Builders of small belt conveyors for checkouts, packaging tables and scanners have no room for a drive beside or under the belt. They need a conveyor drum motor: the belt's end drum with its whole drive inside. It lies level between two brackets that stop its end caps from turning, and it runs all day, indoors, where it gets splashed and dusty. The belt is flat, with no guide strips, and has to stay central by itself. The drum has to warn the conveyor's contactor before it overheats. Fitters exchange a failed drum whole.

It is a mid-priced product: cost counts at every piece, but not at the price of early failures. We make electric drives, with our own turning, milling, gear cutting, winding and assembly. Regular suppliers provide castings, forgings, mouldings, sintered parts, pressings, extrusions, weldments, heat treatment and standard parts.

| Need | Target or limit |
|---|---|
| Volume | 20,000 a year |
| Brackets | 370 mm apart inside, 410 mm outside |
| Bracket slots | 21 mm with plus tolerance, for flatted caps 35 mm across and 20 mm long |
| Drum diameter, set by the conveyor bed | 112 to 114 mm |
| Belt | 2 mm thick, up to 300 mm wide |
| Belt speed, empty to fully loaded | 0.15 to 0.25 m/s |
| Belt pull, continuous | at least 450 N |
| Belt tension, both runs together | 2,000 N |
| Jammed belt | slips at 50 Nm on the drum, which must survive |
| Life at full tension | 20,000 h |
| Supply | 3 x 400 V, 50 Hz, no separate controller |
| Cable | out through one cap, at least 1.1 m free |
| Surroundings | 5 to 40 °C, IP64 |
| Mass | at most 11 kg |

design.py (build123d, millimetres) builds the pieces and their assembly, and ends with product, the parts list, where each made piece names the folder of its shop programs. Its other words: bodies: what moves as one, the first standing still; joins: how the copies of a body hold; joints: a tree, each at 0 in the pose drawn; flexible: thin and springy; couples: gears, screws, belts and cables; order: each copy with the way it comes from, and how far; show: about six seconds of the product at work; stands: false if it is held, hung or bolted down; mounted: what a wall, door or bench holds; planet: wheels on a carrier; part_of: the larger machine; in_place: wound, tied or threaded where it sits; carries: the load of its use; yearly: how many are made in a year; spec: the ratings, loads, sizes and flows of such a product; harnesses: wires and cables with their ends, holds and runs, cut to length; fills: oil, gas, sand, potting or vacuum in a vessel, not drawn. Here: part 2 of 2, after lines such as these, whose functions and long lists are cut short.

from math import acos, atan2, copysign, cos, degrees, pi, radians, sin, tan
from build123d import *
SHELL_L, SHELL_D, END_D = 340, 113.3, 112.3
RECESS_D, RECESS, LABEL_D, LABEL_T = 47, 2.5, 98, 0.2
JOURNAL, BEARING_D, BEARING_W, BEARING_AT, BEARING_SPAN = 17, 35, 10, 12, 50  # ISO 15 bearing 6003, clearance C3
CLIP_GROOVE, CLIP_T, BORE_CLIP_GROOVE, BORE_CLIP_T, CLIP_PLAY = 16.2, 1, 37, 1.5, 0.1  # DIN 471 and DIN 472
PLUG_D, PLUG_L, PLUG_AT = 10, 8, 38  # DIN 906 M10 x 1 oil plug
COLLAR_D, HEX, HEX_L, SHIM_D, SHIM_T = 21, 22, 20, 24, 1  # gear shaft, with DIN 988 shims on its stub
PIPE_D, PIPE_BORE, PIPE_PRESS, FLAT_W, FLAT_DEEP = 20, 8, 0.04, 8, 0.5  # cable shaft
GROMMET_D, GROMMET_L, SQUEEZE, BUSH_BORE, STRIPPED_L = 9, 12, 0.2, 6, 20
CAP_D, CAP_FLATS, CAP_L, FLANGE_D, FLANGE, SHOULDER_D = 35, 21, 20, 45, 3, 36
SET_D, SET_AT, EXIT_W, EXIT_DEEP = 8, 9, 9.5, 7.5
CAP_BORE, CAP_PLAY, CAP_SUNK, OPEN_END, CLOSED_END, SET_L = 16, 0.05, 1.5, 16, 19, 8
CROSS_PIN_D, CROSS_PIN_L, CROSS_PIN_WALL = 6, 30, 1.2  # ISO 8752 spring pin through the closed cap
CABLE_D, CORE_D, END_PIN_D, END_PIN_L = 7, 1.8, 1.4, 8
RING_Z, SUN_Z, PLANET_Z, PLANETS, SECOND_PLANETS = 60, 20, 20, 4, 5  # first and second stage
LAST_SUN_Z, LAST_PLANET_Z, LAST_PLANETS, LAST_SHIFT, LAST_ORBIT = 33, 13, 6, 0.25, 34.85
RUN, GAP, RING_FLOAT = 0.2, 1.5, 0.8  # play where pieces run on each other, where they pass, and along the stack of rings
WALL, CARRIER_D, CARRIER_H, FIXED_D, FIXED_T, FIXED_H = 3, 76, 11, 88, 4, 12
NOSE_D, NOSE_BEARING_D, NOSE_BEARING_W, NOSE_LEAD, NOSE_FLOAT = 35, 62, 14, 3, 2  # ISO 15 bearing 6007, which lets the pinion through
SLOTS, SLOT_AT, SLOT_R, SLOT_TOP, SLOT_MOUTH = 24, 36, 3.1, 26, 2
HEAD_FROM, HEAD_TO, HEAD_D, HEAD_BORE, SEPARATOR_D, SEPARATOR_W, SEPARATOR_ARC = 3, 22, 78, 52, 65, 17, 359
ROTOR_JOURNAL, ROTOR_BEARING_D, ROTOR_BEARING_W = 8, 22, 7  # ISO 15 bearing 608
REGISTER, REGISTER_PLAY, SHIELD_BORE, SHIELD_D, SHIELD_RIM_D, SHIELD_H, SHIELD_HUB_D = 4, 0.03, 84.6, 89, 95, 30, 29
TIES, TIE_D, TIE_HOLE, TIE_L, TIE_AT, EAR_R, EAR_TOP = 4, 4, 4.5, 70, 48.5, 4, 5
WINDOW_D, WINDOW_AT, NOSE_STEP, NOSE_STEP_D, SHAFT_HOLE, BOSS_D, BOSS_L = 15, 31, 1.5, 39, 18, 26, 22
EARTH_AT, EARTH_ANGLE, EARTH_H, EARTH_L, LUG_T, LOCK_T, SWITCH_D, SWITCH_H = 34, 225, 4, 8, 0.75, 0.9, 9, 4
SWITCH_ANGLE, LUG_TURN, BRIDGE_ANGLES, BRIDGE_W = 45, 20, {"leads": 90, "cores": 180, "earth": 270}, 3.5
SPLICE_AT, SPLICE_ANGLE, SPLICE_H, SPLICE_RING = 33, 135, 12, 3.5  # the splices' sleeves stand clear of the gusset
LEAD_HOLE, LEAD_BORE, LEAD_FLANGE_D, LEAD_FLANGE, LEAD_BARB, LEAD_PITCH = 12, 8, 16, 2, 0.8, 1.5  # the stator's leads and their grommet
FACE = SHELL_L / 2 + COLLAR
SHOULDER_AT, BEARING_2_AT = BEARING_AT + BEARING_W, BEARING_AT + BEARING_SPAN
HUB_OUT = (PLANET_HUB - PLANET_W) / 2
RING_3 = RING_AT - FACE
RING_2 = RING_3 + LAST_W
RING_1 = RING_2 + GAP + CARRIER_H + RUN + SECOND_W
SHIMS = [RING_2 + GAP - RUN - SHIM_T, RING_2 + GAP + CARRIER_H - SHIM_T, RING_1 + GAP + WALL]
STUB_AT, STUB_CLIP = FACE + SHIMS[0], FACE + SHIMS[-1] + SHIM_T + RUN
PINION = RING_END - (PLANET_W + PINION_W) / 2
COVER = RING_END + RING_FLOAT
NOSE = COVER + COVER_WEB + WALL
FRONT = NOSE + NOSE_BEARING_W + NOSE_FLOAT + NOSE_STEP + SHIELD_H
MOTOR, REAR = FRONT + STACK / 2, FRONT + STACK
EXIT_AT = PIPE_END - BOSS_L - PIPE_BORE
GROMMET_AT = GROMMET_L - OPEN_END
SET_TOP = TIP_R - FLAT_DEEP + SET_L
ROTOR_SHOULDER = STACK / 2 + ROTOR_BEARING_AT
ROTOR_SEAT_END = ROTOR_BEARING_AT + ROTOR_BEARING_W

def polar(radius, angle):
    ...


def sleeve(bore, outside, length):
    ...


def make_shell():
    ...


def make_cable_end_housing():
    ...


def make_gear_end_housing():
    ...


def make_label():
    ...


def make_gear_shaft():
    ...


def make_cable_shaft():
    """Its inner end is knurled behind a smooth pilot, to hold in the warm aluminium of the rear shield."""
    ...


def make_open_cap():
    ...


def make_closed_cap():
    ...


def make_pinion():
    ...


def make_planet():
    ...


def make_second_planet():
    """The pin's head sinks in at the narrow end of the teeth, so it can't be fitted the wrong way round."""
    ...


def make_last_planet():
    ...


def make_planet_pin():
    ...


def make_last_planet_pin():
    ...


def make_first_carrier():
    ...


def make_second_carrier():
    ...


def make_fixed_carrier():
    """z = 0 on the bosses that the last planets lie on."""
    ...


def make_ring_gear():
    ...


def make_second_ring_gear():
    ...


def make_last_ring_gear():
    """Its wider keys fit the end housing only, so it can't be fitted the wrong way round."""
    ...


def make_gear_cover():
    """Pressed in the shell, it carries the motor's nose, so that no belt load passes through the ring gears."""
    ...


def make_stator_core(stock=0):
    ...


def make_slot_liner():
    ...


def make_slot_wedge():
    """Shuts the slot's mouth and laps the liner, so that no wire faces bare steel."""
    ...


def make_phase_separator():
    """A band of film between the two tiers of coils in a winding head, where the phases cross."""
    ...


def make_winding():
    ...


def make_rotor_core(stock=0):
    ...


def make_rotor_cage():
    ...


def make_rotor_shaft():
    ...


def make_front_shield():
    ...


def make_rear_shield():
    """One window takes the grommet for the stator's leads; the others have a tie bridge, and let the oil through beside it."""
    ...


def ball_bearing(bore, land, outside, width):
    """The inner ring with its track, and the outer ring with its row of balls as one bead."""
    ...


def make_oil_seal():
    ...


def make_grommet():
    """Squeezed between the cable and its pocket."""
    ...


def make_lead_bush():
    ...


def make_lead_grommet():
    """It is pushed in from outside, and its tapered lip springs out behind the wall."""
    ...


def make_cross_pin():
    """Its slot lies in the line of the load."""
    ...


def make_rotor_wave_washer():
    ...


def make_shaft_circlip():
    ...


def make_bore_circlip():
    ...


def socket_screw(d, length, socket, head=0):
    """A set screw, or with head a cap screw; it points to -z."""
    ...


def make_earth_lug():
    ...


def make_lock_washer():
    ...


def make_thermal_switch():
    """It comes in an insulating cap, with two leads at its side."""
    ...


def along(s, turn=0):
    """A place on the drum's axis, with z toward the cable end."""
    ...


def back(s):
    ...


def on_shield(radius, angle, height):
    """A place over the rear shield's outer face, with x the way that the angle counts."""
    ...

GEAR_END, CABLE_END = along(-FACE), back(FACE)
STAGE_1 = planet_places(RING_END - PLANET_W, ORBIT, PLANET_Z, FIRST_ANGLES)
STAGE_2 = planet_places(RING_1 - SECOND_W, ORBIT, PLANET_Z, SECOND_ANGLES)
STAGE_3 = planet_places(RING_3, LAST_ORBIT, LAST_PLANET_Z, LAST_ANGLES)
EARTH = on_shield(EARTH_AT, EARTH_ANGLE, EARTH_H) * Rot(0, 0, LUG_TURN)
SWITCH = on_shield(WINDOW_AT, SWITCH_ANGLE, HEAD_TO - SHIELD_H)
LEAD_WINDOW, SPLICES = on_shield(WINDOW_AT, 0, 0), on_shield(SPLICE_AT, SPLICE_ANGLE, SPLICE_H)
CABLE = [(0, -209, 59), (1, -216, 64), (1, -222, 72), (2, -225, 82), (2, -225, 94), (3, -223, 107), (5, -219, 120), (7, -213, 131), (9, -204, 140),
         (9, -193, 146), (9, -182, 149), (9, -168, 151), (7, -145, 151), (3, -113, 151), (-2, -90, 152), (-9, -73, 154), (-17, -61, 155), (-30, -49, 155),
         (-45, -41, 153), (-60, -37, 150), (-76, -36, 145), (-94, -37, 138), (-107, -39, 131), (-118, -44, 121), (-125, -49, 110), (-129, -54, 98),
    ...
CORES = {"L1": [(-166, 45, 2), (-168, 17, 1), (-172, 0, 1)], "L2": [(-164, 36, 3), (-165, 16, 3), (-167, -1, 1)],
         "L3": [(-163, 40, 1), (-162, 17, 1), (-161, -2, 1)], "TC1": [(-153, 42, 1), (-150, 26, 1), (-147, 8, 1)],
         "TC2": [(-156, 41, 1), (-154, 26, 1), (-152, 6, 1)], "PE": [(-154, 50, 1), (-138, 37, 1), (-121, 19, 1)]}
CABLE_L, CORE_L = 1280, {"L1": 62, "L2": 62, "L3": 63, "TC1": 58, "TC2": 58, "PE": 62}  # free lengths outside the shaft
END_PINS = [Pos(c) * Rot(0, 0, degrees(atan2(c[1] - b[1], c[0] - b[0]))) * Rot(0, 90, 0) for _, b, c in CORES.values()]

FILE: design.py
if __name__ == "__main__":
    liner, wedge, planet, second_planet, last_planet = make_slot_liner(), make_slot_wedge(), make_planet(), make_second_planet(), make_last_planet()
    pin, last_pin, tie_screw = make_planet_pin(), make_last_planet_pin(), socket_screw(TIE_D, TIE_L, 3, head=7)
    drum_inner, drum_outer = ball_bearing(JOURNAL, 22.8, BEARING_D, BEARING_W)
    nose_inner, nose_outer = ball_bearing(NOSE_D, 43.6, NOSE_BEARING_D, NOSE_BEARING_W)
    rotor_inner, rotor_outer = ball_bearing(ROTOR_JOURNAL, 12.5, ROTOR_BEARING_D, ROTOR_BEARING_W)
    ends = [GEAR_END, CABLE_END]
    bearings = [GEAR_END * Pos(0, 0, BEARING_AT), GEAR_END * Pos(0, 0, BEARING_2_AT), CABLE_END * Pos(0, 0, BEARING_AT)]
    rotor_bearings = [back(MOTOR - ROTOR_SHOULDER), along(MOTOR + ROTOR_SHOULDER)]
    shaft_clips = [*[end * Pos(0, 0, BEARING_AT - CLIP_T) for end in ends], GEAR_END * Pos(0, 0, STUB_CLIP)]
    pins = [place * Pos(0, 0, -RUN - hub_out) for stage, hub_out in ((STAGE_1, HUB_OUT), (STAGE_2, 0)) for place in stage]
    assembly = Compound(children=[
        along(0) * make_shell(),  # Shell-1
        GEAR_END * make_gear_end_housing(),  # Gear end housing-1
        CABLE_END * make_cable_end_housing(),  # Cable end housing-1
        along(FACE) * make_label(),  # Label-1
        GEAR_END * Location((0, PLUG_AT, 0), (180, 0, 0)) * socket_screw(PLUG_D, PLUG_L, 5),  # Oil plug-1
        *[end * Pos(0, 0, RECESS) * make_oil_seal() for end in ends],  # Oil seal
        *[place * drum_inner for place in bearings],  # Drum bearing inner ring
        *[place * drum_outer for place in bearings],  # Drum bearing outer ring
        along(NOSE) * nose_inner,  # Nose bearing inner ring-1
        along(NOSE) * nose_outer,  # Nose bearing outer ring-1
        *[place * make_shaft_circlip() for place in shaft_clips],  # Shaft circlip
        *[end * Pos(0, 0, BEARING_AT - BORE_CLIP_T) * make_bore_circlip() for end in ends],  # Bore circlip
        GEAR_END * make_gear_shaft(),  # Gear shaft-1
        CABLE_END * make_cable_shaft(),  # Cable shaft-1
        back(-FACE) * make_closed_cap(),  # Closed cap-1
        along(FACE) * make_open_cap(),  # Open cap-1
        back(-FACE) * Location((-CROSS_PIN_L / 2, 0, SET_AT), (0, -90, 0)) * make_cross_pin(),  # Cross pin-1
        along(FACE) * Location((-SET_TOP, 0, SET_AT), (0, -90, 0)) * socket_screw(SET_D, SET_L, 4),  # Short set screw-1
        back(FACE + OPEN_END) * make_grommet(),  # Grommet-1
        CABLE_END * Location((-PIPE_D / 2, 0, EXIT_AT), (0, -90, 0)) * make_lead_bush(),  # Lead bush-1
        along(RING_3 - RUN) * make_fixed_carrier(),  # Fixed carrier-1
        along(RING_2 + GAP) * make_second_carrier(),  # Second carrier-1
        along(RING_1 + GAP) * make_first_carrier(),  # First carrier-1
        *[along(s) * sleeve(JOURNAL, SHIM_D, SHIM_T) for s in SHIMS],  # Thrust shim
        along(RING_1) * make_ring_gear(),  # Ring gear-1
        along(RING_2) * make_second_ring_gear(),  # Second ring gear-1
        along(RING_3) * make_last_ring_gear(),  # Last ring gear-1
        along(COVER) * make_gear_cover(),  # Gear cover-1
        *[place * planet for place in STAGE_1],  # Planet
        *[place * second_planet for place in STAGE_2],  # Second planet
        *[place * last_planet for place in STAGE_3],  # Last planet
        *[place * pin for place in pins],  # Planet pin
        *[place * Pos(0, 0, -RUN) * last_pin for place in STAGE_3],  # Last planet pin
        along(PINION) * make_pinion(),  # Pinion-1
        along(MOTOR) * make_rotor_shaft(),  # Rotor shaft-1
        along(MOTOR) * make_rotor_core(),  # Rotor core-1
        along(MOTOR) * make_rotor_cage(),  # Rotor cage-1
        *[place * rotor_inner for place in rotor_bearings],  # Rotor bearing inner ring
        *[place * rotor_outer for place in rotor_bearings],  # Rotor bearing outer ring
        along(REAR + ROTOR_SEAT_END) * make_rotor_wave_washer(),  # Rotor wave washer-1
        along(MOTOR) * make_stator_core(),  # Stator core-1
        *[along(MOTOR, k * 360 / SLOTS) * liner for k in range(SLOTS)],  # Slot liner
        *[along(MOTOR, k * 360 / SLOTS) * wedge for k in range(SLOTS)],  # Slot wedge
        along(MOTOR) * make_winding(),  # Winding-1
        *[place * make_phase_separator() for place in (back(FRONT - HEAD_TO), along(REAR + HEAD_TO))],  # Phase separator
        SWITCH * make_thermal_switch(),  # Thermal switch-1
        back(FRONT) * make_front_shield(),  # Front shield-1
        along(REAR) * make_rear_shield(),  # Rear shield-1
        LEAD_WINDOW * make_lead_grommet(),  # Lead grommet-1
        *[along(REAR + EAR_TOP) * place * tie_screw for place in PolarLocations(TIE_AT, TIES, 180 / TIES)],  # Tie screw
        EARTH * make_earth_lug(),  # Earth lug-1
        EARTH * Pos(0, 0, LUG_T) * make_lock_washer(),  # Lock washer-1
        EARTH * Pos(0, 0, LUG_T + LOCK_T) * socket_screw(TIE_D, EARTH_L, 3, head=7),  # Earth screw-1
        *[place * sleeve(END_PIN_D - 0.4, END_PIN_D, END_PIN_L) for place in END_PINS],  # Core end pin
    ])


def copies(name, first, last):
    return [f"{name}-{k}" for k in range(first, last + 1)]


def made(name, material, finish, **more):
    return {name: {"folder": name.lower().replace(" ", "_"), "material": material, "finish": finish, **more}}


def thread(d, pitch, start, end, male=False):
    return {"male": male, "d": d, "pitch": pitch, "from": start, "to": end}


def spot(place, *point):
    return list((place * Pos(*point)).position)


def hinge(name, on, place):
    return {"name": name, "type": "hinge", "on": on, "moves": name, "at": spot(place, 0, 0, 0), "axis": CABLE_SIDE}


def put(way, travel, *names):
    return {"put": list(names), "from": way, "travel": travel}


def bearing(kind, k):
    return f"{kind} bearing inner ring-{k}", f"{kind} bearing outer ring-{k}"


def heading(place, *way):
    return list((place * Pos(*way)).position - place.position)


def led(*points):
    """Where wires are led over the rear shield: radius, angle and height."""
    return [spot(on_shield(*point), 0, 0, 0) for point in points]


def cable_tie(bridge, bundle):
    """An ETFE tie 2.5 x 100, for hot oil. It is looped round its bridge before the stator goes in, and closed last."""
    place = on_shield(WINDOW_AT, BRIDGE_ANGLES[bridge], bundle / 2)
    return {"tie": "Rear shield-1", "at": spot(place, 0, 0, 0), "along": heading(place, 1, 0, 0), "after": "Earth screw-1"}


def splice(k, way):
    """One of a bunch of butt crimps, each under its own adhesive-lined shrink sleeve. Their solid middles keep the oil out of the cable's strands."""
    at = spot(SPLICES, 0, *polar(SPLICE_RING, 90 + k * 360 / len(LEADS)))
    return {"by": "splice", "at": at, "along": heading(SPLICES, way, 0, 0), "fitted_in_place": True, "after": "Earth screw-1"}


GEAR_SIDE, CABLE_SIDE, SCREW_SIDE = [0, 1, 0], [0, -1, 0], [-1, 0, 0]

# Turns of each member for one turn of the drum
TURNS_2 = -RING_Z / LAST_SUN_Z
TURNS_1 = TURNS_2 + (TURNS_2 - 1) * RING_Z / SUN_Z
TURNS_ROTOR = TURNS_1 + (TURNS_1 - 1) * RING_Z / SUN_Z

FIRST, SECOND, LAST = copies("Planet", 1, PLANETS), copies("Second planet", 1, SECOND_PLANETS), copies("Last planet", 1, LAST_PLANETS)
FIRST_PINS, SECOND_PINS = copies("Planet pin", 1, PLANETS), copies("Planet pin", PLANETS + 1, PLANETS + SECOND_PLANETS)
LAST_PINS = copies("Last planet pin", 1, LAST_PLANETS)

# Each stage: its planets, their places and carrier, the sun's joint and piece, and a planet's turns on its pin for one of the sun
STAGES = [(FIRST, STAGE_1, "first carrier", "rotor", "Pinion-1", (TURNS_1 / TURNS_ROTOR - 1) * SUN_Z / PLANET_Z),
          (SECOND, STAGE_2, "second carrier", "first carrier", "First carrier-1", (TURNS_2 / TURNS_1 - 1) * SUN_Z / PLANET_Z),
          (LAST, STAGE_3, "frame", "second carrier", "Second carrier-1", -LAST_SUN_Z / LAST_PLANET_Z)]

# Each net's colour and amps: three lines of 400 V, the thermal switch's loop at its contact rating, and earth
NETS = {"L1": ("brown", 0.45), "L2": ("black", 0.45), "L3": ("blue", 0.45), "TC1": ("red", 2.5), "TC2": ("white", 2.5), "PE": ("green-yellow", 0)}
# Each stator lead's start and size, and the free length from its splice to the tie on either side
LEADS = {"L1": ("winding.U", "0.5 mm2", 32), "L2": ("winding.V", "0.5 mm2", 32), "L3": ("winding.W", "0.5 mm2", 29),
         "TC1": ("switch.1", "AWG22", 27), "TC2": ("switch.2", "AWG22", 29)}

# The star point and the leads' sleeved joints are laced into the winding head and varnished with it; the leads' sleeve is coated glass braid, class F
STATOR_LEADS = {
    "name": "Stator leads", "after": "Thermal switch-1",
    "ends": {
        "winding": {"on": "Winding-1", "by": "lead", "at": spot(LEAD_WINDOW, 0, 0, HEAD_TO - SHIELD_H), "out": CABLE_SIDE,
                    "row": heading(LEAD_WINDOW, 1, 0, 0), "pitch": LEAD_PITCH},
        "switch": {"on": "Thermal switch-1", "by": "lead", "at": spot(SWITCH, -SWITCH_D / 2, 0, LEAD_PITCH), "out": heading(SWITCH, -1, 0, 0),
                   "row": heading(SWITCH, 0, 1, 0), "pitch": LEAD_PITCH},
        **{net: splice(k, 1) for k, net in enumerate(LEADS)},
    },
    "holds": {"sleeve": {"at": spot(LEAD_WINDOW, 0, 0, -WALL / 2), "along": CABLE_SIDE}, "lead tie": cable_tie("leads", 4)},
    "runs": [["winding", 6.5, "sleeve"], ["switch", 22, "sleeve"],
             {"via": ["sleeve", 60, *led((31, 20, 12), (32, 50, 8)), "lead tie"], "cover": "white sleeve"},
             *[["lead tie", length, net] for net, (_, _, length) in LEADS.items()]],
    "wires": [[net, start, f"{net}.1", f"{size} PTFE 600 V {NETS[net][0]}", NETS[net][1]] for net, (start, size, _) in LEADS.items()],
}

# One length of 1.5 m, 300/500 V, with cross-linked cores that bear oil at 125 C; the single wires are its own cores
SUPPLY_CABLE = {
    "name": "Supply cable", "after": "Grommet-1",
    "ends": {
        "inner strip": {"by": "strip", "at": spot(CABLE_END, 0, 0, EXIT_AT - STRIPPED_L), "along": GEAR_SIDE},
        **{net: {**splice(k, -1), "mates": f"Stator leads.{net}"} for k, net in enumerate(LEADS)},
        "PE": {"on": "Rear shield-1", "drawn": "Earth lug-1", "by": "ring M4", "at": spot(EARTH, 8.6, 0, 1.65), "out": heading(EARTH, 1, 0, 0),
               "fitted_in_place": True, "after": "Earth lug-1"},  # crimped, and the strands' end soldered shut against the oil
        "outer strip": {"by": "strip", "at": CABLE[-1], "along": list((Vector(CABLE[-1]) - Vector(CABLE[-2])).normalized())},
        **{f"{net} pin": {"on": pin, "drawn": pin, "by": "open", "at": spot(place, 0, 0, 0), "out": heading(place, 0, 0, -1), "fitted_in_place": True, "after": pin}
           for net, pin, place in zip(CORES, copies("Core end pin", 1, len(CORES)), END_PINS)},  # ferrules, for the conveyor's terminals
    },
    "holds": {
        "grommet": {"by": "Grommet-1", "at": spot(CABLE_END, 0, 0, GROMMET_AT - GROMMET_L / 2), "along": CABLE_SIDE},
        "bush": {"by": "Lead bush-1", "at": spot(CABLE_END, -PIPE_D / 2, 0, EXIT_AT), "along": SCREW_SIDE, "after": "Lead bush-1"},  # the cores are potted in it
        "core tie": cable_tie("cores", 4.6), "earth tie": cable_tie("earth", CORE_D),
    },
    "runs": [
        ["grommet", 26, "inner strip", 26, "bush", 52, *led((27, 190, 26), (31, 200, 12)), "core tie"],
        *[["core tie", length, net] for net, (_, _, length) in LEADS.items()],
        ["bush", 85, *led((19, 195, 30), (21, 250, 27), (27, 295, 19), (33, 295, 7)), "earth tie", 18, "PE"],  # earth has the most slack, and lets go last
        {"via": ["grommet", CABLE_L, spot(CABLE_END, 0, 0, -OPEN_END - 4), *CABLE[:-1], "outer strip"], "dressed": True},
        *[{"via": ["outer strip", CORE_L[net], *points[:-1], f"{net} pin"], "dressed": True} for net, points in CORES.items()],
    ],
    "wires": [[net, f"{strip}.{k}", f"{end}.1", f"0.5 mm2 {colour}", amps]
              for k, (net, (colour, amps)) in enumerate(NETS.items(), 1) for strip, end in (("inner strip", net), ("outer strip", f"{net} pin"))],
    "cables": [{"kind": "6x0.5 oil-resistant cable", "d": CABLE_D, "from": "inner strip", "to": "outer strip",
                "cores": [[net, str(k), str(k), colour, amps] for k, (net, (colour, amps)) in enumerate(NETS.items(), 1)]}],
}

product = {
    "name": "Conveyor drum motor", "yearly": 20000, "part_of": "belt conveyor", "stands": False, "mounted": ["Open cap-1", "Closed cap-1"],
    "pieces": {
        **made("Shell", "mild steel S235", "steel"),
        **made("Gear end housing", "aluminium A380", "aluminium", threads=[thread(PLUG_D, 1, [0, PLUG_AT, 0], [0, PLUG_AT, PLUG_L + 1])]),
        **made("Cable end housing", "aluminium A380", "aluminium"),
        **made("Label", "polyester film", "#e8a61e plastic"),
        **made("Gear shaft", "steel C45", "steel"),
        **made("Cable shaft", "steel C45", "steel"),
        **made("Closed cap", "aluminium A380", "aluminium"),
        **made("Open cap", "aluminium A380", "aluminium"),
        **made("Fixed carrier", "aluminium A380", "aluminium"),
        **made("Second carrier", "PA6-GF30", "#d8d2c0 plastic"),
        **made("First carrier", "PA6-GF30", "#d8d2c0 plastic"),
        **made("Ring gear", "PA6-GF30", "#d8d2c0 plastic"),
        **made("Second ring gear", "PA6-GF30", "#d8d2c0 plastic"),
        **made("Last ring gear", "PA6-GF30", "#d8d2c0 plastic"),
        **made("Gear cover", "aluminium A380", "aluminium"),
        **made("Planet", "acetal (POM)", "white plastic"),
        **made("Second planet", "acetal (POM)", "white plastic"),
        **made("Last planet", "acetal (POM)", "white plastic"),
        **made("Planet pin", "case-hardening steel 16MnCr5", "steel"),
        **made("Last planet pin", "case-hardening steel 16MnCr5", "steel"),
        **made("Pinion", "case-hardening steel 16MnCr5", "steel"),
        **made("Rotor shaft", "steel C45", "steel"),
        **made("Rotor core", "electrical steel M400-50A", "steel"),
        **made("Rotor cage", "aluminium A380", "aluminium"),
        **made("Stator core", "electrical steel M400-50A", "steel"),
        **made("Slot liner", "polyester film", "white plastic"),
        **made("Slot wedge", "polyester film", "white plastic"),
        **made("Phase separator", "polyester film", "white plastic"),
        **made("Winding", "copper winding", "copper"),
        **made("Front shield", "aluminium A380", "aluminium"),
        **made("Rear shield", "aluminium A380", "aluminium"),
        "Drum bearing inner ring": {"bought": "BEARING 6003"}, "Drum bearing outer ring": {"bought": "BEARING 6003"},
        "Nose bearing inner ring": {"bought": "BEARING 6007"}, "Nose bearing outer ring": {"bought": "BEARING 6007"},
        "Rotor bearing inner ring": {"bought": "BEARING 608"}, "Rotor bearing outer ring": {"bought": "BEARING 608"},
        "Oil seal": {"bought": "rotary shaft seal 17 x 35 x 7, type AS, nbr", "material": "rubber NBR", "finish": "black rubber", "grams": 11},
        "Grommet": {"bought": "cable sealing sleeve 7 x 9.4 x 12, nbr", "material": "rubber NBR", "finish": "black rubber", "grams": 0.5},
        "Lead bush": {"bought": "sleeve grommet for an 8 mm hole, bore 6, nbr", "material": "rubber NBR", "finish": "black rubber", "grams": 0.3},
        "Lead grommet": {"bought": "push-in rubber grommet for a 12 mm hole, 12 x 8, 3 mm panel, nbr", "material": "rubber NBR", "finish": "black rubber", "grams": 1, "flexible": True},
        "Oil plug": {"bought": "taper screw plug DIN906 M10x1, steel, hexagon socket 5", "material": "mild steel S235", "finish": "zinc steel", "grams": 3.9,
                     "threads": [thread(PLUG_D, 1, [0, 0, 0], [0, 0, -PLUG_L], male=True)]},  # its taper thread is drawn straight and takes sealant
        "Shaft circlip": {"bought": "shaft circlip DIN 471 17 x 1, groove 16.2 x 1.1", "material": "spring steel", "finish": "blackened steel", "grams": 0.8, "flexible": True},
        "Bore circlip": {"bought": "bore circlip DIN 472 35 x 1.5, groove 37 x 1.6", "material": "spring steel", "finish": "blackened steel", "grams": 3.3, "flexible": True},
        "Rotor wave washer": {"bought": "wave spring washer for bearing 608, 21.6 x 17.8 x 0.3, 30 N", "material": "spring steel", "finish": "steel", "grams": 0.3, "flexible": True},
        "Thrust shim": {"bought": "shim ring 17 x 24 x 1, steel, DIN 988", "material": "steel strip, cold rolled", "finish": "steel", "grams": 1.8},
        "Cross pin": {"bought": "slotted spring pin ISO 8752 6 x 30, heavy duty, 26.04 kN", "material": "spring steel", "finish": "oiled spring steel", "grams": 3.9},
        "Short set screw": {"bought": "ISO4026 M8x8", "finish": "blackened steel"},  # tightened to 5 Nm; its thread locker is left out
        "Tie screw": {"bought": "ISO4762 M4x70"}, "Earth screw": {"bought": "ISO4762 M4x8"},
        "Lock washer": {"bought": "spring lock washer M4, DIN 127 B, 4.1 x 7.6 x 0.9", "material": "spring steel", "finish": "zinc steel", "grams": 0.2},
        "Earth lug": {"bought": "bare crimp ring terminal M4, 0.5-1.5 mm2", "material": "copper, tinned", "finish": "tin", "grams": 0.6},
        "Thermal switch": {"bought": "bimetal winding thermostat 130 C, opens when hot, 250 V 2.5 A, insulated, with two AWG22 PTFE leads", "material": "PPS-GF40", "finish": "black plastic", "grams": 1},
        "Core end pin": {"bought": "wire end ferrule 0.5 mm2 x 8", "material": "copper, tinned", "finish": "tin", "grams": 0.05},
    },
    "bodies": {
        "frame": ["Stator core-1"],
        "drum": ["Shell-1", "Gear end housing-1", "Cable end housing-1", "Label-1", "Oil plug-1", "Ring gear-1", "Second ring gear-1", "Last ring gear-1", "Gear cover-1",
                 "Nose bearing outer ring-1", *copies("Oil seal", 1, 2), *copies("Bore circlip", 1, 2), *copies("Drum bearing outer ring", 1, 3)],
        "rotor": ["Rotor shaft-1", "Rotor core-1", "Rotor cage-1", "Pinion-1", *copies("Rotor bearing inner ring", 1, 2)],
        "first carrier": ["First carrier-1", *FIRST_PINS],
        "second carrier": ["Second carrier-1", *SECOND_PINS],
        **{name.lower(): [name] for names, *_ in STAGES for name in names},
    },
    "joins": [
        ["Gear end housing-1", "Shell-1", "press"], ["Cable end housing-1", "Shell-1", "press"],  # with a retaining adhesive that also seals
        ["Label-1", "Cable end housing-1", "glue"],
        *[[name, "Gear end housing-1", "press"] for name in ["Oil seal-1", *copies("Drum bearing outer ring", 1, 2)]],
        *[[name, "Cable end housing-1", "press"] for name in ["Oil seal-2", "Drum bearing outer ring-3"]],
        ["Gear cover-1", "Shell-1", "press"], ["Nose bearing outer ring-1", "Gear cover-1", "press"],
        ["Cross pin-1", "Gear shaft-1", "press"], ["Cross pin-1", "Closed cap-1", "press"], ["Fixed carrier-1", "Gear shaft-1", "overmould"],
        ["Cable shaft-1", "Rear shield-1", "press"], ["Grommet-1", "Cable shaft-1", "press"], ["Lead bush-1", "Cable shaft-1", "press"],
        ["Lead grommet-1", "Rear shield-1", "snap"],
        *[[name, holder, "press"] for names, holder in ((FIRST_PINS, "First carrier-1"), (SECOND_PINS, "Second carrier-1"), (LAST_PINS, "Fixed carrier-1")) for name in names],
        *[[name, "Rotor shaft-1", "press"] for name in copies("Rotor bearing inner ring", 1, 2)],  # on k5 journals, drawn at their nominal size
        ["Rotor core-1", "Rotor shaft-1", "press"],  # shrunk on warm
        ["Pinion-1", "Rotor shaft-1", "press"], ["Rotor cage-1", "Rotor core-1", "overmould"],
        ["Thermal switch-1", "Winding-1", "glue"],  # laced on, then varnished
        *[[name, other, "glue"] for name in copies("Slot liner", 1, SLOTS) for other in ("Stator core-1", "Winding-1")],  # varnish
        *[[name, "Winding-1", "glue"] for name in copies("Slot wedge", 1, SLOTS) + copies("Phase separator", 1, 2)],  # varnish
    ],
    "joints": [*[hinge(name, "frame", along(s)) for name, s in (("rotor", MOTOR), ("drum", 0), ("first carrier", RING_1), ("second carrier", RING_2))],
               *[hinge(name.lower(), on, place) for names, places, on, *_ in STAGES for name, place in zip(names, places)]],
    "couples": [
        {"follows": "first carrier", "drive": "rotor", "ratio": TURNS_1 / TURNS_ROTOR, "between": ["Planet-1", "Pinion-1"], "planet": True},
        {"follows": "second carrier", "drive": "first carrier", "ratio": TURNS_2 / TURNS_1, "between": ["Second planet-1", "First carrier-1"], "planet": True},
        *[{"follows": name.lower(), "drive": drive, "ratio": ratio, "between": [name, sun], "planet": on != "frame"}
          for names, _, on, drive, sun, ratio in STAGES for name in names],
        {"follows": "drum", "drive": "last planet-1", "ratio": LAST_PLANET_Z / RING_Z, "between": ["Last ring gear-1", "Last planet-1"]},
    ],
    "harnesses": [STATOR_LEADS, SUPPLY_CABLE],
    "order": [
        {"group": "stator", "steps": [
            {"put": ["Stator core-1"]}, put(CABLE_SIDE, 65, *copies("Slot liner", 1, SLOTS)),
            put(CABLE_SIDE, 65, *copies("Slot wedge", 1, SLOTS)),  # the wedges are drawn in together with the coils
            {"put": ["Winding-1"], "in_place": "wound"}, put(GEAR_SIDE, 20, "Phase separator-1"), put(CABLE_SIDE, 20, "Phase separator-2"),
            put(CABLE_SIDE, 10, "Thermal switch-1")]},
        {"group": "rotor", "steps": [
            {"put": ["Rotor core-1"]}, put(CABLE_SIDE, 75, "Rotor cage-1"),  # the cage is cast in the core, not slid in
            put(GEAR_SIDE, 100, "Rotor shaft-1"), put(GEAR_SIDE, 55, *bearing("Rotor", 1)), put(CABLE_SIDE, 10, *bearing("Rotor", 2)),
            put(GEAR_SIDE, 75, "Front shield-1"), put(GEAR_SIDE, 20, "Pinion-1")]},  # the shaft's free end takes the press load
        {"group": "motor", "steps": [
            {"put": ["Rear shield-1"]}, put(CABLE_SIDE, 25, "Cable shaft-1"), put(CABLE_SIDE, 10, "Lead grommet-1"), put(GEAR_SIDE, 40, "Rotor wave washer-1"),
            put(GEAR_SIDE, 35, "@stator"),  # its leads go ahead through the lead grommet
            put(GEAR_SIDE, 115, "@rotor"), put(CABLE_SIDE, 75, *copies("Tie screw", 1, TIES)),
            put(CABLE_SIDE, 15, "Grommet-1"), put(SCREW_SIDE, 10, "Lead bush-1"),  # the cores are drawn out of the bare side hole, and the bush slides on over them
            put(CABLE_SIDE, 10, "Earth lug-1"), put(CABLE_SIDE, 10, "Lock washer-1"), put(CABLE_SIDE, 10, "Earth screw-1")]},
        {"group": "fixed carrier", "steps": [
            {"put": ["Gear shaft-1"]}, put(CABLE_SIDE, 75, "Fixed carrier-1"),  # the carrier is cast round the shaft, not slid on
            put(CABLE_SIDE, 30, *LAST), put(CABLE_SIDE, 40, *LAST_PINS)]},
        {"group": "second carrier", "steps": [{"put": ["Second carrier-1"]}, put(CABLE_SIDE, 10, *SECOND), put(CABLE_SIDE, 25, *SECOND_PINS)]},
        {"group": "first carrier", "steps": [{"put": ["First carrier-1"]}, put(CABLE_SIDE, 10, *FIRST), put(CABLE_SIDE, 25, *FIRST_PINS)]},
        {"group": "cover", "steps": [{"put": ["Gear cover-1"]}, put(CABLE_SIDE, 20, *bearing("Nose", 1))]},
        {"group": "shell", "steps": [{"put": ["Shell-1"]}, put(GEAR_SIDE, 170, "@cover")]},
        {"group": "cable end", "steps": [{"put": ["Cable end housing-1"]}, put(CABLE_SIDE, 25, *bearing("Drum", 3)), put(CABLE_SIDE, 15, "Bore circlip-2")]},
        {"put": ["Gear end housing-1"]}, put(GEAR_SIDE, 25, *bearing("Drum", 1)), put(GEAR_SIDE, 15, "Bore circlip-1"), put(CABLE_SIDE, 30, *bearing("Drum", 2)),
        put(CABLE_SIDE, 110, "@fixed carrier"), put(GEAR_SIDE, 35, "Shaft circlip-1"),
        put(CABLE_SIDE, 65, "Last ring gear-1"), put(CABLE_SIDE, 40, "Thrust shim-1"), put(CABLE_SIDE, 65, "@second carrier"),  # each ring goes on over its planets
        put(CABLE_SIDE, 45, "Second ring gear-1"), put(CABLE_SIDE, 30, "Thrust shim-2"), put(CABLE_SIDE, 30, "@first carrier"),
        put(CABLE_SIDE, 20, "Thrust shim-3"), put(CABLE_SIDE, 20, "Shaft circlip-3"), put(CABLE_SIDE, 35, "Ring gear-1"),
        put(CABLE_SIDE, 150, "@shell"), put(CABLE_SIDE, 220, "@motor"),  # by hand, turning the gear shaft until the pinion drops into mesh
        put(CABLE_SIDE, 45, "@cable end"), put(CABLE_SIDE, 30, "Shaft circlip-2"),
        put(GEAR_SIDE, 30, "Oil seal-1"), put(CABLE_SIDE, 30, "Oil seal-2"), put(GEAR_SIDE, 10, "Oil plug-1"), put(CABLE_SIDE, 20, "Label-1"),
        put(GEAR_SIDE, 25, "Closed cap-1"), put(SCREW_SIDE, 35, "Cross pin-1"), put(CABLE_SIDE, 20, "Open cap-1"), put(SCREW_SIDE, 15, "Short set screw-1"),
        put([0, 0, 1], 10, *copies("Core end pin", 1, len(CORES))),
    ],
    "show": [{"move": {"rotor": 360 * TURNS_ROTOR}, "seconds": 6, "steady": True}],
    "carries": [{"on": ["Shell-1"], "newtons": 2000, "way": [1, 0, 0]}],
    # Epoxy fills the cable shaft's blind bore, from the grommet to the mouth of the lead bush, round the jacket's end and the insulated cores.
    # It anchors the cable and keeps the oil out of its jacket
    "fills": [{"in": "Shell-1", "of": "mineral oil", "litres": 0.9}, {"in": "Cable shaft-1", "of": "potting", "litres": 0.001}],
    "spec": {
        "size": [None, 2 * (FACE + FLANGE + CAP_L), SHELL_D], "grams": 9000, "volts": 400, "watts": 235, "ip": 64,
        "work": [{"drive": "rotor", "by": "motor", "out": "drum", "travel": -360 / TURNS_ROTOR, "newtons": 29100, "rated": 770}],
        "loads": [{"joint": "drum", "newton_metres": 29.1}],
        "mates": [["Open cap-1", "drum motor shaft cap 35 x 21 flats"], ["Closed cap-1", "drum motor shaft cap 35 x 21 flats"]],
    },
}
